## Background
We make warehouse vehicles and sell them to grocery distribution centres. Staff there lose much of each shift walking picked pallets to dispatch. They want a driverless low-lift pallet truck that does this among people and that a worker can take over at any time.

## Goals
- Carry 1,000 kg, centred 600 mm from the fork heel, at up to 1.5 m/s.
- Lift the pallet at least 80 mm clear of the floor.
- Find its way with loads up to 1.9 m tall, pallet included.
- When power fails at full speed and full load, stop within 1.2 m.
- Work an 8-hour shift and recharge unattended.
- Let a worker drive it on foot or riding. What he stands on must take 1,200 N at its outer edge; what he steers with must take a 300 N pull.

## Constraints
- Pallets are EUR pallets to EN 13698-1, 1,200 x 800 mm, entered from the short side. Each has two openings, 227.5 mm wide and 100 mm high, beside a 145 mm centre block.
- Driving itself, the truck is at most 2.1 m long, 1.0 m wide and 2.6 m high, and turns within a radius of 1.8 m.
- It weighs at most 550 kg, because some sites have mezzanine floors.
- Floors are dry indoor concrete with dips of up to 4 mm.
- It must meet ISO 3691-4 for driverless trucks.
- We plan 150 trucks a year. Production cost should stay below €25,000 each, and dedicated tooling below €40,000 in all.

## Design

## What the load asks for

The truck will weigh about 450 kg, so 1,450 kg moves when laden. Four cases size it:

- **Lifting:** 1,000 kg plus about 200 kg of fork frame and battery is 11.8 kN.
- **Stopping:** 1.5 m/s within 1.2 m needs 0.94 m/s², or 1.4 kN at the floor.
- **Riding:** 1,200 N at the edge of a step.
- **Steering by hand:** 300 N on a tall handle.

## Layout

| Question | Chosen | Rejected, and why |
|---|---|---|
| Carrying the load | Rollers in the fork tips, under the pallet | Counterweight: the load acts 0.7 m ahead of front wheels at the heel. With the mass centred 0.5 m behind them, the truck needs 1,400 kg; the limit is 550 |
| Driving and steering | One steered drive wheel on the centre line, two casters | Two fixed drive wheels: the tip rollers cannot swivel, so the truck would scrub in every turn |
| Lifting | One hydraulic cylinder | Electric screw: it lifts as well, but gives no pressure to load the drive wheel |
| Navigation | Lidar on two posts | Lidar on the 832 mm hood: a 1.9 m load blocks its rear view |

The wheel steers ±90°, so the truck can pivot about its load rollers. The bumper's corner then sweeps a radius of about 1.63 m with the forks down.

## Forks that rise level

Each fork is 160 mm wide, and the pair measures 540 mm. That leaves 37.5 mm to the pallet's centre block and 30 mm to the outer one. Fork tops travel from 85 to 205 mm.

A 50 mm cylinder has 1,963 mm² of area, so the rated load takes about 60 bar. The relief valve opens at 80 bar, or 15.7 kN. Two crank levers and two upper links, all 200 mm long, guide the frame. The crank's 45.3 mm arms push a rod in each fork, which swings a 150 mm rocker down by its 34 mm arm. Both ratios are equal, so heel and tip rise together.

Fully raised, each load roller carries about 4.3 kN. The rod sees 4.3 x 150/34 = 19 kN. Its M18 x 1.5 thread has a 205 mm² core, at 93 MPa. The 25 mm rod is 832 mm between pins and buckles at about 56 kN.

## Grip for one driven wheel

The drive module slides on two guide rods, 15 mm down and 10 mm up. Two springs give 1.5 kN and the module weighs 0.6 kN. That is too little: the brake pulls 9 N m x 24 / 0.115 m = 1.9 kN, which needs a friction of 0.9.

Two 16 mm plungers therefore press on the carrier with the lift pressure, reduced to 28 bar. They add 1.1 kN. The wheel then carries 3.2 kN and needs a friction of 0.59.

| Axis | Needed | Available |
|---|---|---|
| Traction | 2% rolling drag: 284 N x 0.115 m = 33 N m | 3.8 N m x 24 x 0.93 = 85 N m |
| Steering at rest | 0.7 x 3.2 kN x 37.5 mm = 84 N m at most | 1.27 N m x 40 x 5 x 0.8 = 203 N m |
| Lift | 11.8 kN | 15.7 kN |

At 3,000 rpm the 230 mm wheel runs at 1.5 m/s. A four-point bearing carries the steered unit.

## A step that folds away

Lowered, the rider's platform would make the truck about 2.26 m long, so it folds into a recess in the hood. Two gas springs raise it when the rider steps off. When level, its arms rest on the sill of the chassis opening, 44 mm from the hinge. With 1,200 N at the edge, 548 mm out, the hinge pins hold down about 14 kN. Four 8 x 21 mm arm sections of S700MC carry 442 N m at 188 MPa, without counting the skin.

The handle's column turns in two 6006 bearings, 72 mm apart. A 300 N pull 490 mm above the upper one loads it with 2.3 kN. The hollow 30 mm journal sees about 60 MPa.

## Materials and processes at 150 a year

The tooling limit rules out injection moulds for the large covers.

| Pieces | Material | Process and what it asks |
|---|---|---|
| Chassis, forks, battery box, linkage plates | S235, S355 | Laser, brake, weld; the lift pivots of welded parts are reamed or bored afterwards |
| Fork noses | S355 | Flame cut, ramps milled |
| Platform arms | S700MC | Laser and weld, with little heat so that the steel keeps its strength |
| Posts | S235 tube | Sawn and milled, with sleeves welded in under the bolts |
| Head sheets | DC01 | Laser and bend, clinch nuts |
| Pins and guide rods | Hardened shafting, 42CrMo4 | Turned and ground |
| Steering gears | 42CrMo4 | Turned and hobbed |
| Steering stand | 6061-T6 | Milled in two set-ups |
| Hood, battery lid, head fascia | ABS | Vacuum formed, with draft and rounded corners |
| Display housing | PA12 | Powder printed, no tool |

We buy the wheels, gearbox, motors, brake, hydraulics, battery, drives, sensors and control handle.

## Leads that must move

Six leads to the steered unit hang in one loop between two clips, which lets it turn ±90°. Battery and fork-sensor leads hang in loops that take up the 120 mm lift. One hose feeds the cylinder and two thin ones feed the plungers. Leads to the head run inside the posts.

## Building and servicing

1. Weld chassis and fork frame, reaming the lift pivots before skirt and box close them in.
2. Build the drive module on its carrier and lower it onto the chassis.
3. Add power pack, electrical plate and cylinder.
4. Join the fork frame with three pins, pushed straight in through ports in its right side. They come out the same way.
5. Fit battery, the handle's column, bumper, posts, head and hood, then the handle itself and the platform.

The battery lifts out under its own lid, and the head opens from behind.

## Check against the brief

- **1,000 kg:** met in the lift, with 15.7 kN against 11.8, or 13.7 with friction; the welded frame is to be load tested.
- **1.5 m/s:** met on a new tyre, at the motor's rated 3,000 rpm; with 10 mm worn away that speed gives 1.37 m/s, a miss. The motor's maker must then allow about 3,280 rpm, or the gearing must change.
- **80 mm lift:** met; the upper switch stops the pallet about 100 mm up.
- **1.9 m loads:** met. A raised load ends at 2,005 mm and the lidar's window starts at 2,204.
- **1.2 m stop:** to be tested. 1.9 kN on 1,450 kg gives 0.87 m. With 10 mm of tyre worn away, the wheel carries only 2.7 kN, and the brake's full 2.1 kN needs a friction of 0.76. Even sliding, the stop needs 0.5; if the floor gives less, the springs must press harder.
- **8-hour shift:** to be tested. 80% of 5.1 kWh lasts 9.3 h at an estimated 440 W, but a mean above 510 W needs a top-up.
- **Unattended charging:** not shown yet. The side contacts refill 80 Ah at 40 A in 2 h, but the charging station is still to be designed and docking tried.
- **Walking or riding:** met on foot by the handle; riding is to be tested. The arms take 1,200 N at mid-edge, but the outer corner overhangs them, so the two on that side carry up to 1.44 times the load: 1.44 x 2 x 188 = 541 MPa without the skin. S235 yields at 235 and S355 at 355, so the arms are S700MC, which yields at 700; the platform's edge tube and outer corner are to be tested.
- **300 N pull:** met in column and bearings: about 120 MPa at the journal's shoulder against the 325 at which S355 bar this thick yields, and 2.3 kN against the 6006's static 8.3; arm, tilt stops and bracket are to be tested.
- **EUR pallet:** met; the lowered forks leave 15 mm of height.
- **Size:** met at 1,845 x 901 x 2,292 mm against 2,100 x 1,000 x 2,600, over bumper, stop button and lidar.
- **Turning radius:** met at 1.63 m against 1.8.
- **550 kg:** estimated at 450 kg; to be weighed.
- **4 mm dips:** met. The 15 mm droop covers 10 mm of tyre wear and a 5 mm dip.
- **ISO 3691-4:** to be tested. Two corner scanners watch front and sides, but the skirt hides a wedge of about 8° along each flank. Forks first, only the tip sensors guard the way, so speed is held to 0.3 m/s. Tight turns swing the load's tail into that wedge, so beyond 30° of steering, where it stands out by more than about 22 mm, speed is held to 0.3 m/s too. The risk assessment must show that this protects people; otherwise forks and flanks need safety scanners.
- **150 a year:** three a week suit processes with little tooling, but welding and assembly hours are still to be worked out.
- **Cost and tooling:** not costed. Laser-cut weldments, vacuum-formed covers and bought drives serve both, but quotes must be summed against €25,000 and €40,000 before release.

Left to itself, the brake would endanger a rider on the empty truck. If all power failed, both stages would act at once: 1.9 kN on 550 kg is 3.4 m/s². The truck tips at an estimated 2.3, and might pitch onto its bumper, 32 mm above the floor. So a capacitor buffer on the electrical plate feeds the safety controller for 2 s, and this holds off the second stage until the truck stands: the first stage's 4 N m alone gives 1.5 m/s² and stops it in 1 s. Where a load keeps that below 1 m/s² (the 1.2 m stop needs 0.94), the controller sees it from the encoder within 0.2 s and lets the second stage act too. Fully laden and with a 100 kg rider, the truck then needs 1.1 m. Nobody can ride until the buffer reports that it is charged.

One danger remains: a break between buffer and brake still drops both stages at once. The risk assessment has to weigh it, and the staged stop is to be tested with a dummy before anyone rides. As 3.4 exceeds 2.3, the second stage must also be delayed at the brake itself, but only after such a break, or the laden stop would grow too long. The model doesn't have this yet.

design.py (build123d, millimetres) builds the pieces and their assembly, and ends with product, the parts list, where each made piece names the folder of its shop programs. Its other words: bodies: what moves as one, the first standing still; joins: how the copies of a body hold; joints: a tree, each at 0 in the pose drawn; stops: copies that meet at the end of a range; loops: pins that close a linkage; couples: gears, screws, belts and cables; rolls: how it runs on the floor; springs: their two ends; cables: drawn only; order: each copy with the way it comes from, and how far; show: about six seconds of the product at work; along: threaded on before the wire is fixed; carries: the load of its use; yearly: how many are made in a year; spec: the ratings, loads, sizes and flows of such a product; drives: what moves each axis; tools: tool points with their payload; unit: two parts of one bought reducer or screw. Part 1 of 6:

FILE: design.py
"""Driverless low-lift pallet truck, 1,000 kg, with its forks raised under a EUR pallet.

x runs across, y from the front of the skirt toward the fork tips, z up from the floor.
The plates of chassis, fork frame and head take that datum as their origin.
"""

from functools import cache
from math import acos, asin, atan2, cos, degrees, dist, pi, radians, sin, sqrt, tan

from build123d import *


RIGHT, LEFT, BACK, FORE, UP, DOWN = (1, 0, 0), (-1, 0, 0), (0, 1, 0), (0, -1, 0), (0, 0, 1), (0, 0, -1)
SIDES = (-1, 1)
CUT, KEEP = Mode.SUBTRACT, Mode.INTERSECT


def at(point, z_dir=UP, x_dir=None):
    """A place with its z along z_dir. As a screw's seat, the shank points against z_dir."""
    return Plane(point, x_dir=x_dir or (BACK if abs(Vector(z_dir).X) > 0.01 else RIGHT), z_dir=z_dir).location


def swung(point, angle, about=(0, 0)):
    """A point of a plane, turned by angle and carried to about."""
    c, s = cos(radians(angle)), sin(radians(angle))
    return about[0] + point[0] * c - point[1] * s, about[1] + point[0] * s + point[1] * c


def circle_of(count, d, z, first=0, z_dir=UP):
    return [at((*swung((d / 2, 0), first + 360 * k / count), z), z_dir) for k in range(count)]


def grid_of(xs, ys, z, z_dir=UP):
    return [at((x, y, z), z_dir) for x in xs for y in ys]


def each(places, seats):
    return [place * seat for place in places for seat in seats]


def both(half):
    """The right half of a symmetric line, and its mirror image."""
    return [*half, *[(-p[0], *p[1:]) for p in reversed(half)]]


# ---------------------------------------------------------------- standard sizes
PITCH = {3: 0.5, 4: 0.7, 5: 0.8, 6: 1, 8: 1.25, 10: 1.5}
CLEAR = {3: 3.4, 4: 4.5, 5: 5.5, 6: 6.6, 8: 9, 10: 11}  # ISO 273 medium
CIRCLIP = {8: (7.6, 0.9, 0.8), 12: (11.5, 1.1, 1), 16: (15.2, 1.1, 1), 20: (19, 1.3, 1.2), 25: (23.9, 1.3, 1.2),
           30: (28.6, 1.6, 1.5)}  # DIN 471: groove, its width, ring
BUSH = {12: 14, 16: 18, 20: 23, 25: 28}  # ISO 3547 wrapped bushes: bore, seat
BEARING_6204, BEARING_6006 = (20, 28.6, 47, 14), (30, 39, 55, 13)  # bore, between the rings, outside, width
PIN_PLAY, PIN_END, PIN_FLOAT, LEAD_IN, EDGE = 0.04, 5, 0.3, 0.8, 0.5
ROLLER_SEAT, TILLER_SEAT = BEARING_6204[2] - 0.02, BEARING_6006[2] - 0.02  # N7
JOURNAL_D, JOURNAL_R = BEARING_6006[0] + 0.01, 1  # k6
SPRING_PIN_D, SPRING_PIN_L, STOP_PIN_D = 5, 28, 10  # ISO 8752
CLINCH, CLINCH_SHANK = {4: (5.4, 7.9, 2), 5: (6.4, 8.7, 2), 6: (8.7, 11, 4)}, 0.9  # self-clinching nuts: hole, body, height
WELD_GAP = 0.2
PALLET_L, PALLET_W, PALLET_OPENING, PALLET_BOARD, PALLET_Y = 1200, 800, 100, 22, 614  # EN 13698-1

# ---------------------------------------------------------------- chassis
HALF_W, CORNER_R, SKIRT_T = 365, 75, 8
SKIRT_LOW, SKIRT_TOP, SIDE_TOP, CHASSIS_Y = 32, 261, 775, 310
INNER_W, WALL_Y = HALF_W - SKIRT_T, CHASSIS_Y - SKIRT_T
CORNER = (HALF_W - CORNER_R, CORNER_R)
ACCESS_D, ACCESS_Z = 24, 195
LUG_T = 10
SHELF_X, SHELF_Z = 180, 130
CASTER_X, CASTER_Y, CASTER_D, CASTER_W, CASTER_TRAIL, CASTER_PLATE_T = 272, 88, 100, 40, 25, 6  # as far forward as they can swivel
CASTERS = [Pos(s * CASTER_X, CASTER_Y, 0) for s in SIDES]
CASTER_SEATS = grid_of((-38, 38), (-30, 30), SHELF_Z - CASTER_PLATE_T, DOWN)
TOE_X, TOE_Y, TOE_Z, TOE_T = 325, 405, (45, 150), 4
# The battery box's front edges run between two strips, lapped by 5 at least, so no gap beside them opens or closes as the forks move
GAP_GUARD_W, GAP_GUARD_T, RUNNING_GAP = 19, 3, 3
PANEL_W, PANEL_T, NOTCH_W = 92, 3, 160
PANEL_SEATS = [at((s * PANEL_W, 26, z), (s, 0, 0)) for s in SIDES for z in (205, 242)]
WALL_WAY_D, WALL_WAYS = 44, [at((x, WALL_Y, z), FORE) for x, z in ((-72, 462), (-120, 752), (185, 770))]  # lift sensors, battery, forks

# ---------------------------------------------------------------- bumper and scanners
BUMPER_D, BUMPER_WALL, BUMPER_R, BUMPER_X, BUMPER_Y, BUMPER_Z, BUMPER_LEG, BUMPER_TOE = 32, 3, 64, 390, -74, 48, 312, 6
BUMPER_T, BUMPER_TABS, BUMPER_GAP = 6, (-195, 0, 195), 1
BUMPER_PATH = both([swung((0, BUMPER_LEG), BUMPER_TOE, (BUMPER_X, BUMPER_Y)), (BUMPER_X, BUMPER_Y)])
BUMPER_DRAINS = both([(367, -54)])  # under the scanners; they also take the mill's screws
BUMPER_SEATS = [at((x, -BUMPER_T, 76), FORE) for x in BUMPER_TABS]
GUARD_Z, GUARD_H, GUARD_T, GUARD_X, GUARD_Y = 139, 38, 3, 198, 180
GUARDS = [Pos(0, 0, GUARD_Z) * Rot(0, turn, 0) for turn in (180, 0)]
GUARD_SEATS = [at((222, -GUARD_T, 0), FORE), *[at((HALF_W + GUARD_T, y, 0), RIGHT) for y in (130, 164)]]
SCANNER_TURN, SCANNER_OUT, SCANNER_BOX, SCANNER_D = 30, 122, 60, 46
SCANNER_XY = swung((0, -SCANNER_OUT), SCANNER_TURN, CORNER)
SCANNER_AIM = 45  # each field takes in the front and its side, but for a wedge of 8 degrees along the flank, which the skirt hides
SCANNERS = [Pos(s * SCANNER_XY[0], SCANNER_XY[1], GUARD_Z + GUARD_H / 2) * Rot(0, 0, s * SCANNER_AIM) for s in SIDES]
SCANNER_WAYS = [Pos(*CORNER, 0) * Rot(0, 0, SCANNER_TURN) * at((0, -CORNER_R - 6, s * 9), FORE) for s in SIDES]
SCANNER_SEATS = grid_of((-20, 20), (0,), GUARD_T)

# ---------------------------------------------------------------- hood and dash
HOOD_T, HOOD_LOW, HOOD_TOP, HOOD_Y, SEAM = 4, 263, 832, 200, 2
HOOD_LEAN, HOOD_DRAFT, CROWN_R, SHOULDER_R, HOOD_HEEL_R = 3, 2, 620, 45, 80
FRONT = Pos(0, 0, HOOD_LOW) * Rot(90 - HOOD_LEAN, 0, 0)  # the hood's face: x across, y up along it, z outward
RECESS_W, RECESS_SPAN, RECESS_DEEP, RECESS_R, RECESS_DRAFT = 251, (30, 452), 34, 72, 12
ARM_SLOT_X, ARM_SLOT_TOP, ROUTER_R = (91, 161), 332, 10
STRIKER_SLOT = (612, 48, 18)  # height, length, width
FINGER_SLOT = (240, 135, 64, 18)  # x, y, length, width
SCOOP, SCOOP_W, SCOOP_R = Pos(0, 135, 825) * Rot(108, 0, 0), 205, 16  # the shallow tray in the crown: x across, y out of its floor, z forward
TAB_W, TAB_T, TAB_OVER, TAB_UNDER, COVER_HOLE_D, COVER_FLOAT, LIMITER_H = 30, 6, 12, 18, 9, 0.2, 1.2
SIDE_SCREW_Y, SIDE_SCREW_Z = 166, 657
SIDE_SCREW_X = HALF_W - (HOOD_Y - swung((SIDE_SCREW_Y, SIDE_SCREW_Z - HOOD_LOW), HOOD_LEAN)[0]) * tan(radians(HOOD_DRAFT))
HOOD_FRONT_SEATS = [FRONT * Pos(s * 247, TAB_UNDER - 1.5, 0) for s in SIDES]
HOOD_LEDGE_SEATS = [FRONT * Pos(s * (NOTCH_W + TAB_UNDER - 1), RECESS_SPAN[0], 0) * Rot(RECESS_DRAFT, 0, 0) * at((0, 0, -23), BACK, (0, 0, s)) for s in SIDES]
HOOD_SIDE_SEATS = [Pos(s * SIDE_SCREW_X, SIDE_SCREW_Y, SIDE_SCREW_Z) * Rot(0, 0, -s * HOOD_DRAFT) * at((0, 0, 0), (s, 0, 0), (0, 0, s)) for s in SIDES]
SIDE_TAB_UNDER = HOOD_Y + SEAM - SIDE_SCREW_Y - 0.3
DASH_T, BOOT_HOLE_D, BUTTON_HOLE_D = 2, 120, 22.5  # IEC 60947-5-1 button hole
DASH_SEATS = grid_of((-72, 72), (268,), HOOD_TOP)
DASH_STOP, KEY_SWITCH = at((190, 255, HOOD_TOP)), at((280, 255, HOOD_TOP))
BUTTON_NOTCH = (3.2, 13)  # IEC 60947-5-1 key notch: width, reach from the centre

# ---------------------------------------------------------------- rider's platform, in the hood's face
DECK_W, DECK_SPAN, RIM_D, RIM_WALL, RIM_R, SKIN_T, SKIN_LAP, TREAD_T = 236, (55, 438), 25, 2, 50, 2, 6.8, 3
TREAD_FACE = SKIN_T - RIM_D - TREAD_T
MAT_T, MAT_PITCH, MAT_GROOVE = 5, 12, (5, 2)  # grooves across the travel: width, depth
ARM_T, ARM_X, ARM_R = 8, (96, 148), 25
DECK_PIVOT = (-110, -50)  # up the face, outward
_, DECK_Y, DECK_Z = (FRONT * Pos(0, *DECK_PIVOT)).position
NOTCH_Z = DECK_Z - ARM_R
DECK_LUG_X = (PANEL_W - PANEL_T - LUG_T, NOTCH_W)
DECK_BOSS_X, DECK_BOSS_D, DECK_BOSS_L = (PANEL_W + NOTCH_W) / 2, 35, 67
DECK_GRIP = NOTCH_W + LUG_T - DECK_LUG_X[0]
DECK_PIN_PLAY = 0.25  # the lugs are reamed loose and welded on a bar
TREAD_SEATS, TREAD_STANDOFF_D, TREAD_SLOT = [Pos(142 * i, 243 + 85 * j, 0) for i in (-1, 0, 1) for j in (-1, 0, 1) if i or j], 7.1, (354, 36, 18)
# Two gas springs give 43 N m against the lowered platform's 36, so it lies level only under a rider and folds up behind him
STRUT_LEVER, STRUT_ANGLE, STRUT_EYE_R, STRUT_HEAD, BALL_D, BALL_OUT = 55, -150, 12, (84, 345), 10, 12
STRUT_EYE = swung((STRUT_LEVER, 0), STRUT_ANGLE, DECK_PIVOT)
STRUT_FOOT = tuple((FRONT * Pos(0, *STRUT_EYE)).position)[1:]
BALL_STUDS = [at((s * x, *point), (-s, 0, 0)) for x, point in ((ARM_X[1], STRUT_FOOT), (DECK_LUG_X[1], STRUT_HEAD)) for s in SIDES]
STRUT_RUN = BALL_STUDS[3].position - BALL_STUDS[1].position
DECK_SENSORS = [at((DECK_LUG_X[1] + LUG_T, *point), RIGHT) for point in ((66, 205), (82, 183))]  # the folded arm, the ridden platform's lever
DECK_SENSOR_GAP = 2  # to the arm, which floats 0.5 each way
DECK_SENSOR_NOSE = DECK_LUG_X[1] + LUG_T - ARM_X[1] - ARM_T - DECK_SENSOR_GAP
LATCH_UP, LATCH_W, LATCH_H, LATCH_THROW, STRIKER_T = 389, 104, 32, 8, 6
# The folding platform's mat lands on a rubber buffer, which stands on the striker and reaches through the hood
BUFFER_D, BUFFER_H, BUFFER_STUD, BUFFER_UP, BUFFER_HOLE_D = 25, 10, 18, 400, 32
BUFFER_FOOT = TREAD_FACE - MAT_T - BUFFER_H
BUFFER = FRONT * Pos(0, BUFFER_UP, BUFFER_FOOT)
BUFFER_WAY = at((BUFFER * Pos(0, 0, BUFFER_H / 2)).position, FORE)

# ---------------------------------------------------------------- drive unit, about the steering axis
STEER_Y, WHEEL_D, WHEEL_W = 175, 230, 75
DRIVE = Pos(0, STEER_Y, 0)
AXLE = at((0, 0, WHEEL_D / 2), RIGHT)
LAYSHAFT_X, BEVEL_RATIO, HELICAL_RATIO, REDUCER_RATIO = -62, 6, 4, 40
GEARBOX_TOP, SLEW_H, SLEW_BORE, SLEW_RACE, SLEW_D, SLEW_OUTER_H, REGISTER = 280, 32, 110, 166, 220, 24, 3
CARRIER_Z, CARRIER_T, CARRIER_BORE, CARRIER_FIXTURE = 308, 15, 172, [(-150, -50), (-150, 50), (172, 0)]
CARRIER_TOP, CARRIER_W, CARRIER_D, REGISTER_D = CARRIER_Z + CARRIER_T, 148, SLEW_D + 16, SLEW_D + 0.06
MODULE, RING_TEETH, PINION_TEETH, BACKLASH = 2.5, 90, 18, 0.12
RING_Z, RING_HUB_D, RING_HUB_H, RING_FACE, RING_BORE, RING_RELIEF = GEARBOX_TOP + SLEW_H, 160, 16, 20, 90, 94
RING_TOP = RING_Z + RING_HUB_H + RING_FACE
PINION_X, PINION_Z, PINION_FACE, PINION_BORE, KEY_W, KEYWAY_TO = MODULE * (RING_TEETH + PINION_TEETH) / 2, 326, 24, 16, 5, 10.3  # DIN 6885
STAND_L, STAND_W, STAND_H, STAND_ROOF, STAND_BORE, STAND_SWEEP, STAND_TAPPED = 90, 140, 39, 10, 60, 119, 18
STAND_TOP = CARRIER_TOP + STAND_H
REDUCER_H, SERVO_H, MOTOR_D, MOTOR_H, BRAKE_H = 95, 125, 120, 205, 38
MOTOR_TOP = RING_TOP + MOTOR_H
GUIDE_X, GUIDE_D, GUIDE_PLAY, SLEEVE_D, SLEEVE_BORE, GUIDE_BUSH_L, GUIDE_TAPPED = 215, 20, 0.2, 35, 21, 25, (10, 32)
DROOP, BUMP = 15, 10  # the wheel's travel; the droop covers 10 of tyre wear and a dip of 5
SPRING_D, SPRING_WIRE, SPRING_COILS, SPRING_FITTED, SPRING_FREE = 54, 6.5, 7, 100, 130  # 24 N/mm, 730 N each
GUIDE_LOW, GUIDE_TOP = SHELF_Z + LUG_T, CARRIER_TOP + SPRING_FITTED
SLEEVE_L, GUIDE_SEAT_L = GUIDE_TOP - GUIDE_LOW - DROOP - BUMP, GUIDE_BUSH_L + 2
# The lift pressure, cut to 28 bar by the reducing valve, also acts on two plungers over the carrier. The wheel carries 2.5 kN empty (11 bar)
# and 3.2 kN at most, of the 3.7 kN that the empty front end weighs, so the casters never lift.
# The plungers' rounded feet only bear on the carrier, so that the guide rods take all side load.
BOOST_X, BOOST_Y, BOOST_D, BOOST_L, PLUNGER_D, PLUNGER_L, PLUNGER_FOOT_R = 205, 57, 30, 62, 16, 74, 4
BOOSTERS = [Pos(s * BOOST_X, BOOST_Y, 0) * Rot(0, 0, 90 - 90 * s) for s in SIDES]
MEASURING_TEETH, MEASURING_Z, MEASURING_FACE, MEASURING_HUB, MEASURING_BORE, SHAFT_FLAT, ENCODER_PILOT = 24, 332, 12, (24, 22), 10, 4, 20
MEASURING_X, SET_SCREW_Z = -MODULE * (RING_TEETH + MEASURING_TEETH) / 2, (MEASURING_FACE + MEASURING_HUB[1]) / 2
STEERING_ENCODER_SEATS = grid_of((MEASURING_X,), (-27, 27), CARRIER_Z - 4, DOWN)
DOWEL_D, DOWEL_L, STAND_DOWELS = 6, 24, [(PINION_X + 11, s * 57) for s in SIDES]
BRACKET_T, BRACKET_HOLE_X = 8, 50
BRACKETS = [Pos(s * (GUIDE_X + BRACKET_HOLE_X), 0, 0) for s in SIDES]
BRACKET_SEATS = [at((s * BRACKET_HOLE_X, WALL_Y - BRACKET_T, GUIDE_TOP + 52), FORE) for s in SIDES]
WHEEL_SEATS = circle_of(5, 80, 0, 90)
RING_SEATS, MOTOR_SEATS = circle_of(6, 140, RING_TOP), circle_of(6, 140, RING_TOP + 12, 30)
SLEW_SEATS = circle_of(8, 198, CARRIER_Z - 10, 22.5, DOWN)
RING_STOPS = [at((*swung((98, 0), s * 124), RING_TOP + 12)) for s in SIDES]
STAND_SEATS = grid_of((PINION_X - 8, PINION_X + 30), (-57, 57), STAND_TOP)
REDUCER_SEATS = each([Pos(PINION_X, 0, 0)], circle_of(4, 100, STAND_TOP + 8, 45))
SERVO_SEATS = each([Pos(PINION_X, 0, 0)], circle_of(4, 70, STAND_TOP + REDUCER_H + 8, 45))
BRAKE_SEATS, ENCODER_SEATS = circle_of(3, 90, MOTOR_TOP + BRAKE_H, 90), circle_of(2, 66, MOTOR_TOP + BRAKE_H + 3)

# ---------------------------------------------------------------- fork frame, two thirds raised
LIFT, FORK_TOP, FORK_L, FORK_W, FORK_H, FORK_T, FORK_R, FORK_X, NOSE_L, NOSE_H = 120, 165, 1150, 160, 58, 5, 10, 190, 105, 50
NOSE_TIP_W, NOSE_TANG, NOSE_WALL, NOSE_SLOT, NOSE_WAY_D = 84, 66, 22, 40, 10
NOSE_FALL, NOSE_RISE, NOSE_FLAT = 7, 10, 20  # degrees of the upper and the lower ramp; the level length before the upper one
BOX_T, BOX_FRONT, HEEL_Y, BOX_LOW, BOX_TOP, BOX_REAR_TOP, TRAY_Y = 5, 323, 605, 98, 876, 838, 420
BOX_W = HALF_W - GAP_GUARD_T - RUNNING_GAP
GAP_GUARD_X = (BOX_W + RUNNING_GAP, BOX_W - BOX_T - RUNNING_GAP - GAP_GUARD_T)
TRAY_Z, TRAY_TOP, RAM_BEAM_Z, HEEL_PLATE_Y, HEEL_PLATE_TOP = 570, 854, 840, 500, BOX_LOW + LUG_T
RAISED = FORK_TOP - 85  # the lowered forks are 85 high
BULKHEAD_Y, TIP_Y = HEEL_Y - BOX_T, HEEL_Y + FORK_L
NECK_Y, NOSE_TOP, TIP_SENSOR_Z = TIP_Y - NOSE_L, FORK_TOP - FORK_T, FORK_TOP - 26
ENTRY_D, ENTRY_W, ENTRY_PIN, ENTRY_AXIS = 60, 38, (12, 100), (NECK_Y - 48, FORK_TOP - 41)  # lifts the tip onto a bottom board
NOSE_WAY = (NECK_Y - 8, TIP_SENSOR_Z)
FORKS = [Pos(s * FORK_X, 0, 0) for s in SIDES]
VENTS, VENT_L, VENT_W, VENT_SLOPE = [(505, 811), (520, 784), (532, 757)], 88, 10, -9
PLATE_Y, PLATE_Z, PLATE_SIZE = 533, 680, (104, 98)
SIDE_HOLES, SIDE_HOLE_D = [at((-BOX_W, y, z), LEFT) for y, z in ((395, 222), (367, 151))], 8
CHARGER = at((-BOX_W, 486, 505), LEFT, FORE)
CHARGER_L, CHARGER_H, CHARGER_OUT, CHARGER_T, CONTACT_T = 196, 118, 36, 3, 16
CHARGER_SEATS, CONTACT_SEATS = grid_of((-80, 80), (-77, 77), CHARGER_T), grid_of((-89, 89), (0,), CHARGER_OUT + CONTACT_T)
CONTACTS = {"power": [(0, 38), (0, -38)], "pilot": [(-48, 8), (48, 8)]}
LID_W, LID_L, LID_H, LID_REAR_H, LID_T, LID_DRAFT, LID_NOTCH = BOX_W - BOX_T - 3, 187, 50, 24, 3, 6, (100, 90)
LID_SLOPE = degrees(atan2(TRAY_TOP - BOX_REAR_TOP, HEEL_Y - TRAY_Y - BOX_T))
LID = Pos(0, TRAY_Y + BOX_T, TRAY_TOP) * Rot(-LID_SLOPE, 0, 0) * Pos(0, -8, 0)
LID_SEATS = [Rot(90 - LID_DRAFT, 0, 0) * Pos(s * 315, TAB_UNDER + 0.8, 0) for s in SIDES]
BATTERY_SIZE, BATTERY = (620, 160, 240), Pos(0, (TRAY_Y + HEEL_Y) / 2, TRAY_Z + BOX_T)
BATTERY_SEATS = grid_of((-330, 330), (-55, 55), 4)
PLUG_L, PLUG_Y, PLUG_IN, PLUG_OUT = 130, (-58, -28), 20, 16  # it is pulled straight up, out of the battery's top
PLUG_GRIP, BATTERY_GRIP, BATTERY_GRIP_X, HANDLE_BAR = (90, 30), (110, 35), 200, 10  # handles' openings
BOX_WAY_D, BOX_WAYS = 36, [CHARGER, at((-332, 512, TRAY_Z + BOX_T)), at((-200, TRAY_Y, 818), FORE)]
TIP_SENSOR, PALLET_SENSOR = at((0, TIP_Y - NOSE_WALL, TIP_SENSOR_Z), FORE), at((0, BULKHEAD_Y, FORK_TOP - 37), FORE)
LEAD_EYE_D, LEAD_EYE_WALL, LEAD_EYE_L = 12, 2, 25
LEAD_X, LEAD_Y, LEAD_Z = FORK_X + FORK_W / 2 - FORK_T - LEAD_EYE_D / 2, BULKHEAD_Y - 18, FORK_TOP - FORK_T - FORK_R - 1
LEAD_EYES = grid_of((-LEAD_X, LEAD_X), range(700, 1600, 280), LEAD_Z, BACK) + grid_of((210, 230, 250), (450,), TRAY_Z - LEAD_EYE_D / 2, BACK)
RIB_WAY_Z = (315, 290)

# ---------------------------------------------------------------- lift linkage: pivots as (y, z)
LEVER_L, ROCKER_L, ROCKER_ARM = 200, 150, 34
SKID_DROP = 16  # below the rocker's pivot; lowered, this ramped skid clears the floor by 15 and the rest of the fork by 27
CRANK_ARM = ROCKER_ARM * LEVER_L / ROCKER_L  # equal ratios keep the forks level
LEVER_ANGLE = degrees(asin((RAISED - LIFT / 2) / LEVER_L))
LEVER_PIVOT, LINK_PIVOT, ROCKER_PIVOT = (345, 165), (345, 480), (1365, FORK_TOP - 54)
CRANK_AXIS, LINK_END = swung((LEVER_L, 0), LEVER_ANGLE, LEVER_PIVOT), swung((LEVER_L, 0), LEVER_ANGLE, LINK_PIVOT)
ROLLER_D, ROLLER_W, SHIM_T = 85, 100, 2
ROCKER_ANGLE = -degrees(asin((ROCKER_PIVOT[1] - ROLLER_D / 2) / ROCKER_L))
ROD_HEEL, ROD_TOE = swung((0, -CRANK_ARM), LEVER_ANGLE, CRANK_AXIS), swung((0, ROCKER_ARM), ROCKER_ANGLE, ROCKER_PIVOT)
ROD_ANGLE = degrees(atan2(ROD_TOE[1] - ROD_HEEL[1], ROD_TOE[0] - ROD_HEEL[0]))
ROD_D, ROD_NECK_D, ROD_THREAD, ROD_PITCH, ROD_THREAD_L, ROD_START = 25, 22, 18, 1.5, 50, 30
ROD_NUT = (27, 9)  # ISO 8675: across flats, height; at any angle its corners stay within the rod eye, clear of the fork
ROD_END = [(ROD_THREAD - 2 * ROD_PITCH, 0), (ROD_THREAD, ROD_PITCH), (ROD_THREAD, ROD_THREAD_L), (ROD_D, ROD_THREAD_L + ROD_PITCH)]
ROD_NECK = [(ROD_NECK_D, 0), (ROD_NECK_D, 25), (ROD_D, 28)]  # from the head; it clears the rocker's pin at full lift
EYE_SIDE, EYE_L, EYE_DRILLED, HEAD_SIDE, HEAD_L = 32, 56, 36, 28, 103
ROD_L = dist(ROD_HEEL, ROD_TOE) - ROD_START - HEAD_SIDE / 2
LINK_X, LINK_T, CLEVIS_GAP = 126, 20, 22
CLEVIS = (-CLEVIS_GAP / 2 - LUG_T, CLEVIS_GAP / 2)  # where the two lugs of a clevis begin
LINK_GRIP = CLEVIS_GAP + 2 * LUG_T
CRANK_D, CRANK_BORE, CRANK_L, CRANK_BUSH_L, RIB_X = 50, 26, 528, 25, 265
CHEEK_T, CHEEK_GAP, CRANK_ARM_GAP = 12, 104.5, 33
CRANK_PIN_GRIP, SHAFT_GRIP, ROCKER_W = CRANK_ARM_GAP + 2 * CHEEK_T, 2 * (RIB_X + LUG_T), CHEEK_GAP + 2 * CHEEK_T
CROSS_HOLE_Z = (CHEEK_GAP + CHEEK_T) / 2
ROCKER_GRIP, CIRCLIP_NOTCH_W = FORK_W - 2 * FORK_T, 30  # the rocker pin's circlips lie against the pads, sunk in notches of the fork's sides
RAM_FOOT, RAM_HEAD = (365, 250), (365, 580 + RAISED)
# Three pins join the fork frame to the chassis. Each goes straight in through a port in the box's right side, and a screwed keeper holds it.
PIVOT_GRIP, PIN_NOSE, PIN_TAPPED, KEEPER_L, KEEPER_T, PORT_D = 2 * LINK_X + LINK_GRIP, 3, (6, 14), 18, 4, 38
KEEPERS = [at((grip / 2, *point), RIGHT) * Rot(0, 0, angle)
           for grip, point, angle in ((PIVOT_GRIP, LEVER_PIVOT, 45), (PIVOT_GRIP, LINK_END, 90), (LINK_GRIP, RAM_HEAD, 90))]
KEEPER_HOLES, PORTS = [[tuple((keeper * Pos(reach, 0, 0)).position)[1:] for keeper in KEEPERS] for reach in (KEEPER_L, 7.5)]
PORT_SEATS = [at((BOX_W, *point), RIGHT) for point in (*PORTS, CRANK_AXIS)]
SWITCH_X, SWITCH_Y, SWITCH_TAB_T, SWITCH_EDGE, SWITCH_EARLY = -52, 392, 5, RAM_HEAD[1] - 45, 5
SWITCH_RELEASE = 6  # half the sensor's face: the upper one lets go only when the yoke has left all of it
SWITCH_Z = (SWITCH_EDGE - RAISED + SWITCH_EARLY, SWITCH_EDGE - RAISED + LIFT - SWITCH_EARLY - SWITCH_RELEASE)  # the ram yoke's edge passes them near each end

# ---------------------------------------------------------------- power pack and electrics
PACK = Pos(-275, 235, 545)
PACK_PORT, PACK_VALVE = at((-12, -53, 25), FORE), at((28, -53, 25), FORE)
REDUCING, REDUCING_SIZE = PACK * at((-40, -53, 25), FORE), (28, 48, 40)  # flanged on the pack's pilot port
REDUCING_SEATS = [Pos(s * 8, s * 17, REDUCING_SIZE[2]) for s in SIDES]
PILOT_PORTS, GAUGE_PORT = [at((0, -REDUCING_SIZE[1] / 2, z), FORE) for z in (12, 28)], at((-2, REDUCING_SIZE[1] / 2, 24), BACK)
PACK_SEATS = [at((x, CHASSIS_Y - PACK.position.Y, 25), BACK) for x in (-41, 41)]
MOUNT_T, MOUNT_X, MOUNT_Z = 6, (-205, 345), (500, 725)
MOUNT_SEATS = [at((x, WALL_Y - MOUNT_T, z), FORE) for x in (MOUNT_X[0] + 12, MOUNT_X[1] - 12) for z in (MOUNT_Z[0] + 11, MOUNT_Z[1] - 11)]

# ---------------------------------------------------------------- tiller
TILLER_Y, TILT_Z, TILLER_TURN, TILLER_LEAN, TILT_RANGE, SWIVEL_RANGE = 203, 985, -30, 10, 50, 90  # fully down, a finger passes between head and post
TILLER = Pos(0, TILLER_Y, 0)
COLUMN = TILLER * Rot(0, 0, TILLER_TURN)
ARM = COLUMN * Pos(0, 0, TILT_Z) * Rot(TILLER_LEAN, 0, 0)
COLUMN_D, COLUMN_TOP, COLUMN_LOW, COLUMN_BORE, COLLAR_D, COLLAR_H = 65, 945, 719, 16, 37, 3
HOUSING_D, HOUSING_BORE, HOUSING_FLANGE_D, HOUSING_LOW, HOUSING_SEAT, HOUSING_TOP, TILLER_BRACKET_T = 72, 49, 104, 735, 810, 820, 8
STANDOFF_H = HOOD_TOP - DASH_T - HOUSING_SEAT
HOUSING_SEATS = circle_of(4, 88, HOUSING_SEAT - TILLER_BRACKET_T, 45, DOWN)
ANGLE_SENSOR_SEATS = circle_of(2, 64, HOUSING_LOW - 14, 0, DOWN)
TILLER_BRACKET_SEATS = [at((s * 65, WALL_Y - TILLER_BRACKET_T, z), FORE) for s in SIDES for z in (745, 770)]
SWIVEL_STOP_R, SWIVEL_PIN_L, TILLER_BRACKET_R, TILLER_GUSSET_X, ENCODER_HUB_D = 42, 24, 12, 79, 40
GUSSET_WAY, GUSSET_WAY_D = (262, 776), 20  # the supply leads cross the bay through both gussets
SWIVEL_STOPS = [at((*swung((0, SWIVEL_STOP_R), s * (SWIVEL_RANGE + degrees(asin(STOP_PIN_D / SWIVEL_STOP_R)))), HOUSING_SEAT + SWIVEL_PIN_L)) for s in SIDES]
COLUMN_PIN = at((0, COLUMN_D / 2 + 11, HOUSING_TOP + 11), BACK)
TUBE_W, TUBE_DEEP, TUBE_WALL, TUBE_R, TUBE_SPAN, WINDOW_W, WINDOW_TOP, WINDOW_DEEP, WINDOW_R = 60, 50, 4, 7, (-25, 170), 52, 25, 7, 3.5
EAR_X, EAR_T = 13, 10
# The ear's cam lies 1.5 under the tilt sensor from about 14 to 36 degrees; at each stop it is 4.5 beside its face and 5.5 from it
CAM_R, CAM_W, CAM_BASE, CAM_GAP, TILT_SENSOR_W, TILT_SENSOR_TOP = 36, 10, 20, 1.5, 12, 70
TILT_SENSOR_SEATS = [at((TUBE_W / 2, 0, z), RIGHT) for z in (51, 64)]
GAS_FOOT, GAS_HEAD = (-17, -14), (2, 120)
# The head's socket is 1 over the tube each way, for its tolerance and coat; four screws draw the tube onto the socket's rear wall
GRIP_LOW, GRIP_PLAY, GRIP_LEAD_IN, GRIP_SEATS = 135, 1, 1.5, [at((s * 14, 31, z), BACK) for s in SIDES for z in (144, 161)]
COLUMN_FLAT, COLUMN_FLAT_TOP = 13.5, COLUMN_LOW + 11  # from the axis; it drives the encoder's hub
THROTTLE_Z = 322

# ---------------------------------------------------------------- posts and head
POST_X, POST_Y, POST_W, POST_DEEP, POST_WALL, POST_R, POST_LOW, FLANGE_T = 405, 250, 40, 100, 3, 6, 522, 8
HEAD_W, HEAD_LOW, HEAD_TOP, HEAD_Y, HEAD_BACK, WELL_Z = 430, 1738, 2088, 120, 358, 2022
HEAD_LINE = both([(HEAD_W, HEAD_LOW), (HEAD_W, 2002), (380, HEAD_TOP), (200, HEAD_TOP), (118, WELL_Z)])
SHELL_T, BEAM_T, BACK_T, FASCIA_T, FASCIA_DEEP, FASCIA_BEVEL = 2, 3, 1.5, 3, 22, 30
WELL_BEVEL, WELL_BEVEL_FROM, BADGE_SIZE, BADGE_Z = 55, 5, (136, 36), 1825  # the fascia's wider facet round the lidar's well; its blank badge
POST_TOP, PAD_T = HEAD_LOW - FLANGE_T, POST_X - POST_W // 2 - HALF_W
POST_BOLTS = [(POST_Y + dy, z) for dy in (-32, 32) for z in (750, 795)]
POST_SEATS = [at((s * (POST_X + POST_W / 2), y, z), (s, 0, 0)) for s in SIDES for y, z in POST_BOLTS]
POST_WAY_Z, POST_WAY_D, POST_SPACER_D, POST_WASHER = (650, 705), 25, 16, (8.4, 16, 1.6)  # ISO 7089 washer
# Two dowels in each pad, 220 apart, enter a hole and a slot in the post: the lidar sits within 0.7 of its place
POST_DOWELS, POST_DOWEL, POST_DOWEL_HOLE, POST_SLOT_L = [(POST_Y, z) for z in (575, 795)], (10, 28), 10.1, 14
BUTTON_PLATE_T, BUTTON_PLATE, STOP_PLATE, BUTTON_WAY_D, STOP_WAY_D = 2, (32, 54), (62, 62), 25, 34
POST_BUTTONS = [at((s * POST_X, POST_Y - POST_DEEP / 2 - BUTTON_PLATE_T, z), FORE) for s, z in ((-1, 1162), (1, 1162), (1, 1638))]
POST_STOP = at((POST_X + POST_W / 2 + BUTTON_PLATE_T, POST_Y + 12, 1260), RIGHT)
BUTTON_SEATS, STOP_SEATS = grid_of((-10, 10), (-20, 20), 0), grid_of((-24, 24), (-24, 24), 0)
FLANGE_HOLES = [(362, 182), (362, 240), (362, 296)]
BEAM_SEATS = [at((s * x, y, HEAD_LOW + BEAM_T)) for s in SIDES for x, y in FLANGE_HOLES]
SHELL_SEATS = [at((s * HEAD_W, y, HEAD_LOW + z), (s, 0, 0)) for s in SIDES for y in (170, 270) for z in (14, 30)]
FASCIA = at((0, HEAD_Y, 0), FORE)  # x across, y up, z forward
FASCIA_SEATS = [at((s * x, z, FASCIA_DEEP)) for s in SIDES for x, z in ((384, 1768), (396, 1985))]
STRIP_ENDS, STRIP_W = ((259, 1762), (358, 2063)), 12
STRIP_L, STRIP_SLOPE = dist(*STRIP_ENDS) + STRIP_W, degrees(atan2(STRIP_ENDS[1][0] - STRIP_ENDS[0][0], STRIP_ENDS[1][1] - STRIP_ENDS[0][1]))
STRIPS = [Pos(s * (STRIP_ENDS[0][0] + STRIP_ENDS[1][0]) / 2, (STRIP_ENDS[0][1] + STRIP_ENDS[1][1]) / 2, 0) * Rot(0, 0, 90 - s * STRIP_SLOPE) for s in SIDES]
STRIP_SEATS, STRIP_SLOT, FASCIA_HOLE_D = grid_of((-90, 90), (0,), -SHELL_T, DOWN), (STRIP_L + 2, STRIP_W + 2), 5.5
BACK_TABS = [at((s * 260, HEAD_BACK, HEAD_TOP - SHELL_T - TAB_UNDER), BACK) for s in SIDES]
BACK_SEATS = [*[tab * Pos(0, 0, BACK_T) for tab in BACK_TABS], *[at((x, HEAD_BACK + BACK_T, HEAD_LOW + 22), BACK) for x in (-380, 0, 380)]]
SHOULDER = (Vector(HEAD_LINE[1]) + Vector(HEAD_LINE[2])) / 2, Vector(HEAD_LINE[2]) - Vector(HEAD_LINE[1])  # middle, run
GREEN_LAMPS, LAMP_BEZELS, AMBER_LAMPS = [[at((s * SHOULDER[0].X, y, SHOULDER[0].Y), (s * SHOULDER[1].Y, 0, -SHOULDER[1].X)) for s in SIDES] for y in (182, 239, 296)]
LAMP_SIZE, LAMP_BEZEL = (112, 54, 26), (237, 74, 5)
LAMP_SEATS = grid_of((-40, 40), (0,), -SHELL_T, DOWN)
LEAD_HOLE_D = 12
ANTENNAS = [at((s * 346, 240, HEAD_TOP)) for s in SIDES]
SOUNDER = at((-HEAD_W + SHELL_T, 248, 1935), RIGHT)
SOUNDER_SEATS = grid_of((0,), (-46, 46), -SHELL_T, DOWN)
PEDESTAL_W, PEDESTAL_Y, PEDESTAL_TOP, LIDAR_Y = 90, (112, 320), 2110, 248
RISER_H, RISER_D, RISER_NECK, RISER_BORE, RISER_HOLE_D = 70, (110, 88), (30, 16), 25, 8
PEDESTAL_SEATS = grid_of((-103, 103), (160, 300), WELL_Z - SHELL_T, DOWN)
LIDAR = Pos(0, LIDAR_Y, PEDESTAL_TOP + RISER_H)
LIDAR_SEATS = circle_of(3, 64, -RISER_H - BEAM_T, 90, DOWN)
YOKE_T, YOKE_DEEP = 3, 26
YOKES = {"camera": (130, 46), "spot": (92, 64), "small": (56, 38)}  # width inside, drop to the pivot
CAMERA_YOKE = Pos(0, 126, PEDESTAL_TOP - BEAM_T)
SPOT_YOKE = Pos(-112, 165, HEAD_LOW)
SMALL_YOKES = [Pos(52, 152, HEAD_LOW), *[Pos(s * 400, 335, HEAD_LOW) * Rot(0, 0, s * 90) for s in SIDES]]
CAMERA_TILT, SPOT_TILT, FLOOR_CAMERA_TILT, PROJECTOR_TILT = 30, 20, 35, 68
BEAM_SLOT = (-225, 218, 140, 36)  # x, y, length, width
BEAM_WAYS = [(-112, 240), (52, 215), (-320, 330), (320, 330)]
DISPLAY_W, DISPLAY_H, DISPLAY_DEEP, SCREEN_DROP = 212, 200, 42, 12
DISPLAY = Pos(268, 292, HEAD_LOW - 8 - DISPLAY_H / 2) * Rot(0, 0, -28) * Rot(90, 0, 0)
DISPLAY_SEATS = grid_of((-93, 93), (-86, 86), DISPLAY_DEEP)
TOUCH_SEATS = grid_of((-37.5, 37.5), (-37.5 - SCREEN_DROP, 37.5 - SCREEN_DROP), -BEAM_T, DOWN)  # VESA 75
HANGER_SEATS = [at((x, DISPLAY_H / 2 + 8 + BEAM_T, 24), BACK) for x in (-60, 20)]
HANGER_WAY = at((-20, DISPLAY_H / 2 + 8 + BEAM_T, 22), BACK)

# Bought control units: place, width, height, depth
UNITS = {
    "Traction drive": (at((-72, WALL_Y - MOUNT_T, 662), FORE), 150, 120, 50),
    "Steering drive": (at((92, WALL_Y - MOUNT_T, 675), FORE), 110, 75, 35),
    "Safety controller": (at((240, WALL_Y - MOUNT_T, 665), FORE), 130, 100, 60),
    "Main contactor": (at((-165, WALL_Y - MOUNT_T, 560), FORE), 56, 60, 50),
    "Fuse holder": (at((-241, WALL_Y, 788), FORE), 166, 64, 25),
    "DC converter": (at((92, WALL_Y - MOUNT_T, 598), FORE), 110, 70, 30),
    "IO module": (at((240, WALL_Y - MOUNT_T, 560), FORE), 130, 80, 40),
    "Brake buffer": (at((92, WALL_Y - MOUNT_T, 534), FORE), 90, 44, 30),
    "Computer": (at((0, HEAD_Y + SHELL_T, 1890), BACK, LEFT), 200, 140, 60),
    "Ethernet switch": (at((190, HEAD_Y + SHELL_T, 1860), BACK, LEFT), 100, 70, 30),
    "Wireless client": (at((200, HEAD_Y + SHELL_T, 1960), BACK, LEFT), 90, 60, 30),
}
UNIT_EAR, UNIT_BASE, SOCKET_H = 12, 3, 10
# M6 power studs, with a barrier between neighbours; a 16 mm2 lug is 13 wide. Rows of (count, pitch, height on the unit's face)
STUD_D, STUD_H, BARRIER_T = 6, 12, 2
STUDS = {"Fuse holder": [(7, 22, 16), (5, 22, -16)], "Main contactor": [(2, 32, 12)], "Traction drive": [(5, 24, 43)]}
SIGNAL_DEEP = (4, 24)  # the socket under the contactor and the traction drive, from their plate
DUCT_W, DUCT_DEEP, DUCT_Z, DUCT_H, DUCT_T = 150, 25, 434, 46, 1.5  # a trough on the wall, behind the steered unit
DUCT_SEATS = [at((s * 74, WALL_Y - DUCT_T, DUCT_Z - 11), FORE) for s in SIDES]
# The steered unit's six leads hang in a loop 350 long, between a clip on the motor and one on a bracket. In plan the clips are 87 apart straight
# ahead and 183 at full lock; the loop's long leg swings in, and it keeps a radius of 43, six diameters of a phase
LOOM_D, LOOM_R, LOOM_X, LOOM_TURN, LOOM_LOW, LOOM_HIGH, LOOM_BRACKET_T, LOOM_BRACKET_H = 20, 78, -165, 445, 480, 640, 4, 40
TERMINAL_R, TERMINAL_Z, TERMINAL_PITCH = 66, MOTOR_TOP - 18, 18
CLIP_W, CLIP_WALL, CLIP_FOOT, CLIP_EAR = 15, 2.5, 2, 7  # DIN 3016 rubber-lined clips
CLIP_AXES = {bore: Pos(bore / 2 + CLIP_WALL + CLIP_EAR, 0, bore / 2 + CLIP_WALL) for bore in (5, 10, LOOM_D)}  # from the foot of the screw
SHELF_CLIPS, LOW_CLIPS, HIGH_CLIPS = [[at((s * x, y, z), normal, (s, 0, 0)) for s in SIDES]
    for x, y, z, normal in ((255, 215, SHELF_Z + LUG_T, UP), (160, WALL_Y, 215, FORE), (160, WALL_Y, 350, FORE))]
HOSE_CLIPS = [at((s * 90, WALL_Y, GUIDE_TOP - 30), FORE, UP) for s in SIDES]
MOTOR_CLIP, BRACKET_CLIP = [ring * CLIP_AXES[LOOM_D].inverse() for ring in (at((-LOOM_R, 0, LOOM_LOW), LEFT), at((LOOM_X, 0, LOOM_HIGH), RIGHT, FORE))]
CLIPS = {5: [SHELF_CLIPS[0], LOW_CLIPS[0], *HOSE_CLIPS], 10: [SHELF_CLIPS[1], LOW_CLIPS[1], *HIGH_CLIPS], LOOM_D: each([DRIVE], [BRACKET_CLIP, MOTOR_CLIP])}
CLIP_SEATS = [place * Pos(0, 0, CLIP_FOOT) for places in CLIPS.values() for place in places]
LOOM_BRACKET_SEATS = [at((MOUNT_X[0] + 8, WALL_Y - MOUNT_T - LOOM_BRACKET_T, LOOM_HIGH + s * 10), FORE) for s in SIDES]
BOARD_L, BOARD_W, BOARD_T, BOARD_LIFT, BOARD_HOLE_D = 110, 80, 1.6, 8, 3.2
BOARD = at((-190, HEAD_Y + SHELL_T + BOARD_LIFT, 1900), BACK, LEFT)
BOARD_SEATS = grid_of((-50, 50), (-35, 35), BOARD_T)
BOARD_PLUGS = {"supply": (45, 0), "signals": (-45, 0),
               **{name: (36 - 18 * k, 31) for k, name in enumerate(("left green", "left amber", "sounder", "right amber", "right green"))},
               **{name: (36 - 18 * k, -31) for k, name in enumerate(("left strip", "left line", "spot", "right line", "right strip"))}}


def unit_seats(name):
    return grid_of([s * (UNITS[name][1] + UNIT_EAR) / 2 for s in SIDES], (0,), UNIT_BASE)


def yoke_seats(kind):
    return grid_of([s * (YOKES[kind][0] / 2 - 16) for s in SIDES], (0,), -YOKE_T, DOWN)


def pivot_seats(kind, z=0):
    return [at((s * (YOKES[kind][0] / 2 + YOKE_T), 0, z), (s, 0, 0)) for s in SIDES]


def hung(yoke, kind, tilt):
    return yoke * Pos(0, 0, -YOKES[kind][1]) * Rot(tilt, 0, 0)


def pivot(x, point, angle=0):
    """A place on a transverse axis: z along x, and x at angle above the forks' direction."""
    return at((x, *point), RIGHT) * Rot(0, 0, angle)


# ================================================================ features
def side(x):
    return Plane.YZ.offset(x)


def across(y):
    return Plane.XZ.offset(-y)


def level(z):
    return Plane.XY.offset(z)


def closed(turns, plane):
    """A face bounded by arcs (start, middle, end) and the lines between them."""
    with BuildSketch(plane) as sketch:
        with BuildLine():
            for (start, middle, end), (following, _, _) in zip(turns, turns[1:] + turns[:1]):
                if (end - start).length > 1e-6:
                    ThreePointArc(start, middle, end)
                if (following - end).length > 1e-6:
                    Line(end, following)
        make_face()
    return sketch.sketch


def outline(points, plane=Plane.XY):
    """A polygon; a third number rounds that corner."""
    corners, turns = [Vector(*p[:2]) for p in points], []
    for k, (point, c) in enumerate(zip(points, corners)):
        a, b = (corners[k - 1] - c).normalized(), (corners[(k + 1) % len(corners)] - c).normalized()
        r, half = point[2] if len(point) > 2 else 0, radians(a.get_angle(b)) / 2
        turns.append((c + a * (r / tan(half)), c + (a + b).normalized() * (r / sin(half) - r), c + b * (r / tan(half))) if r else (c, c, c))
    return closed(turns, plane)


def lobes(circles, plane=Plane.XY):
    """The band round circles (x, y, r), which are given anticlockwise."""
    normals = [degrees(atan2(b[1] - a[1], b[0] - a[0]) - acos((a[2] - b[2]) / dist(a[:2], b[:2]))) for a, b in zip(circles, circles[1:] + circles[:1])]
    spans = [(normals[k - 1], (normals[k] - normals[k - 1]) % 360) for k in range(len(circles))]
    return closed([tuple(Vector(swung((c[2], 0), first + f * span, c)) for f in (0, 0.5, 1)) for c, (first, span) in zip(circles, spans)], plane)


def shifted(points, by, loop=False):
    """The line that runs by so much to the left of points."""
    corners = [Vector(*p[:2]) for p in points]
    normals = [Vector(a.Y - b.Y, b.X - a.X).normalized() for a, b in zip(corners, corners[1:] + corners[:1])]
    pairs = zip(normals[-1:] + normals[:-1], normals) if loop else zip(normals[:1] + normals[:-1], normals[:-1] + normals[-2:-1])
    return [tuple(c + (m + n) * (by / (1 + m.dot(n))))[:2] for c, (m, n) in zip(corners, pairs)]


def plate(points, t, plane=Plane.XY, mode=Mode.ADD):
    extrude(outline(points, plane), t, dir=plane.z_dir, mode=mode)


def oblong(xs, ys, r=0):
    return [(xs[0], ys[0], r), (xs[1], ys[0], r), (xs[1], ys[1], r), (xs[0], ys[1], r)]


def block(xs, ys, zs, r=0, mode=Mode.ADD):
    """A box between limits; one number is a width about the middle. r rounds its upright edges."""
    xs, ys, zs = [span if isinstance(span, tuple) else (-span / 2, span / 2) for span in (xs, ys, zs)]
    plate(oblong(xs, ys, r), zs[1] - zs[0], level(zs[0]), mode)


def folded(points, t, r, length, plane=Plane.XY):
    """Bent sheet: one face follows points, the metal lies to their left, r is the inside radius, or a list with one for each bend."""
    lefts = [(Vector(b) - Vector(a)).cross(Vector(c) - Vector(b)).Z > 0 for a, b, c in zip(points, points[1:], points[2:])]
    bends = list(zip(r if isinstance(r, list) else [r] * len(lefts), lefts))
    near = [(*p, radius) for p, radius in zip(points, [0, *[inside + t * left for inside, left in bends], 0])]
    far = [(*p, radius) for p, radius in zip(shifted(points, t), [0, *[inside + t * (not left) for inside, left in bends], 0])]
    plate(near + far[::-1], length, plane)


def turned(profile, place=Location(), mode=Mode.ADD):
    """A body of revolution from (diameter, z) points."""
    frame = Plane(place)
    revolve(outline([(p[0] / 2, *p[1:]) for p in profile], Plane(place * Plane.XZ.location)), Axis(frame.origin, frame.z_dir), mode=mode)


def rounds(d, zs, places=(Location(),), mode=Mode.ADD):
    with Locations(*places), Locations((0, 0, sum(zs) / 2)):
        Cylinder(d / 2, zs[1] - zs[0], mode=mode)


def drill(seats, d, deep):
    rounds(d, (-deep, 0), seats, CUT)


def pierce(points, d, plane=Plane.XY):
    """Holes right through."""
    with Locations(plane), Locations(*[p[:2] for p in points]):
        Cylinder(d / 2, 5000, mode=CUT)


def slots(places, length, width, zs, mode=CUT):
    for place in places:
        plate(oblong((-length / 2, length / 2), (-width / 2, width / 2), width / 2), zs[1] - zs[0], Plane(place).offset(zs[0]), mode)


def button_holes(seats, t):
    """22 mm holes with the notch that keeps a switch from turning."""
    drill(seats, BUTTON_HOLE_D, t)
    for seat in seats:
        plate(oblong((-BUTTON_NOTCH[0] / 2, BUTTON_NOTCH[0] / 2), (0, BUTTON_NOTCH[1])), -t, Plane(seat), CUT)

def teeth(count, plane):
    """An involute spur gear's outline, 20 degrees, with a tooth on +x."""
    pitch_r = MODULE * count / 2
    base, tip, root = pitch_r * cos(radians(20)), pitch_r + MODULE, pitch_r - 1.25 * MODULE
    involute = lambda r: tan(acos(base / r)) - acos(base / r)
    half = lambda r: degrees((pi * MODULE / 2 - BACKLASH) / (2 * pitch_r) + involute(pitch_r) - involute(max(r, base)))
    radii = [max(base, root), pitch_r, tip]
    spot = lambda r, way, tooth=0: swung((r, 0), 360 * tooth / count + way * half(r))
    with BuildLine() as tooth:
        for way in SIDES:
            ThreePointArc(*[spot(r, way) for r in radii])
            if root < base:
                Line(spot(root, way), spot(base, way))
        ThreePointArc(spot(tip, -1), spot(tip, 0), spot(tip, 1))
        ThreePointArc(spot(root, 1), spot(root, 0, 0.5), spot(root, -1, 1))
    with BuildSketch(plane) as sketch:
        make_face([Rot(0, 0, 360 * k / count) * edge for k in range(count) for edge in tooth.edges()])
    return sketch.sketch


# ================================================================ chassis
def make_skirt():
    with BuildPart() as p:
        folded(both([(-HALF_W, CHASSIS_Y), (-HALF_W, 0)]), SKIRT_T, CORNER_R - SKIRT_T, SIDE_TOP - SKIRT_LOW, level(SKIRT_LOW))
        edge = HOOD_Y + SEAM
        plate([(0, SKIRT_LOW), (CHASSIS_Y, SKIRT_LOW, 30), (CHASSIS_Y, SIDE_TOP), (edge, SIDE_TOP), (edge, SKIRT_TOP, HOOD_HEEL_R + SEAM),
            (0, SKIRT_TOP)], 2 * HALF_W, side(-HALF_W), KEEP)
        plate(oblong((-NOTCH_W, NOTCH_W), (NOTCH_Z, SIDE_TOP), 3), SKIRT_T, across(SKIRT_T), CUT)
        drill([Pos(s * CORNER[0], CORNER[1], ACCESS_Z) * Rot(0, 0, s * 45) * at((0, -CORNER_R - 1, 0), FORE) for s in SIDES], ACCESS_D, 20)
        drill(BUMPER_SEATS, 8, 20)
        drill(each(GUARDS, GUARD_SEATS), 8, 20)
        drill([guard * way for guard, way in zip(GUARDS, SCANNER_WAYS)], LEAD_HOLE_D, 20)
        pierce([(POST_Y, z) for z in POST_WAY_Z], POST_WAY_D, Plane.YZ)
        pierce(POST_DOWELS[:1], POST_DOWEL[0] + 4, Plane.YZ)  # the reamer's run-out
    return p.part


def make_chassis_wall():
    with BuildPart() as p:
        top = HOOD_TOP - 2 * DASH_T
        plate(both([(85, 180, 30), (85, TOE_Z[0] + 17), (INNER_W, TOE_Z[0] + 17), (INNER_W, top, SHOULDER_R)]), SKIRT_T, across(CHASSIS_Y))
        drill(WALL_WAYS, WALL_WAY_D, SKIRT_T)
        for s in SIDES:
            plate(oblong((s * 190, s * 305), (215, 400), 25), SKIRT_T, across(CHASSIS_Y), CUT)
        drill(each(BRACKETS, BRACKET_SEATS), 8, 20)
        drill(TILLER_BRACKET_SEATS, 8, 20)
        drill(MOUNT_SEATS + DUCT_SEATS + CLIP_SEATS, 6, 20)
        drill(LOOM_BRACKET_SEATS, CLEAR[8], 20)  # room for the screws' tips
        drill(each([UNITS["Fuse holder"][0]], unit_seats("Fuse holder")), 4, 20)
        drill(each([PACK], PACK_SEATS), CLEAR[10], 20)
    return p.part


def make_caster_shelf():
    with BuildPart() as p:
        plate([(SHELF_X, SKIRT_T), (INNER_W, SKIRT_T, CORNER_R - SKIRT_T + 1), (INNER_W, WALL_Y), (SHELF_X, WALL_Y)], LUG_T, level(-LUG_T / 2))
        pierce([tuple((CASTERS[1] * seat).position) for seat in CASTER_SEATS], 8)
        pierce([(GUIDE_X, STEER_Y)], CLEAR[10])
        pierce([tuple(SHELF_CLIPS[1].position)], 6)
        pierce([tuple((seat * Pos(0, 0, -GUARD_T - SKIRT_T)).position) for seat in GUARD_SEATS], 20)  # room for the guard bolts' tips
    return p.part


def make_pivot_rail():
    with BuildPart() as p:
        (y, low), high = LEVER_PIVOT, LINK_PIVOT[1]
        plate([(CHASSIS_Y, low - 45), (y + 26, low - 26, 20), (y + 26, low + 26, 20), (y, low + 70, 30), (y, high - 70, 30), (y + 26, high - 26, 20),
            (y + 26, high + 26, 20), (CHASSIS_Y, high + 45)], LUG_T)
        pierce([LEVER_PIVOT, LINK_PIVOT], 20)
        pierce([KEEPER_HOLES[0]], 6)
    return p.part


def make_ram_lug():
    """Its long foot spreads the cylinder's moment over the chassis wall."""
    with BuildPart() as p:
        (y, z), rib = RAM_FOOT, CHASSIS_Y + 18
        plate([(CHASSIS_Y, z - 65), (y + 24, z - 18, 18), (y + 24, z + 18, 18), (rib, z + 54, 20), (rib, z + 155, 10), (CHASSIS_Y, z + 155)], LUG_T)
        pierce([RAM_FOOT], 20)
    return p.part


def make_link_lug():
    with BuildPart() as p:
        y, z = LINK_END
        plate([(BULKHEAD_Y, z - 40), (BULKHEAD_Y, TRAY_Z), (y - 24, TRAY_Z), (y - 24, z - 20, 18)], LUG_T)
        pierce([LINK_END], 20)
        pierce([KEEPER_HOLES[1]], 6)
    return p.part
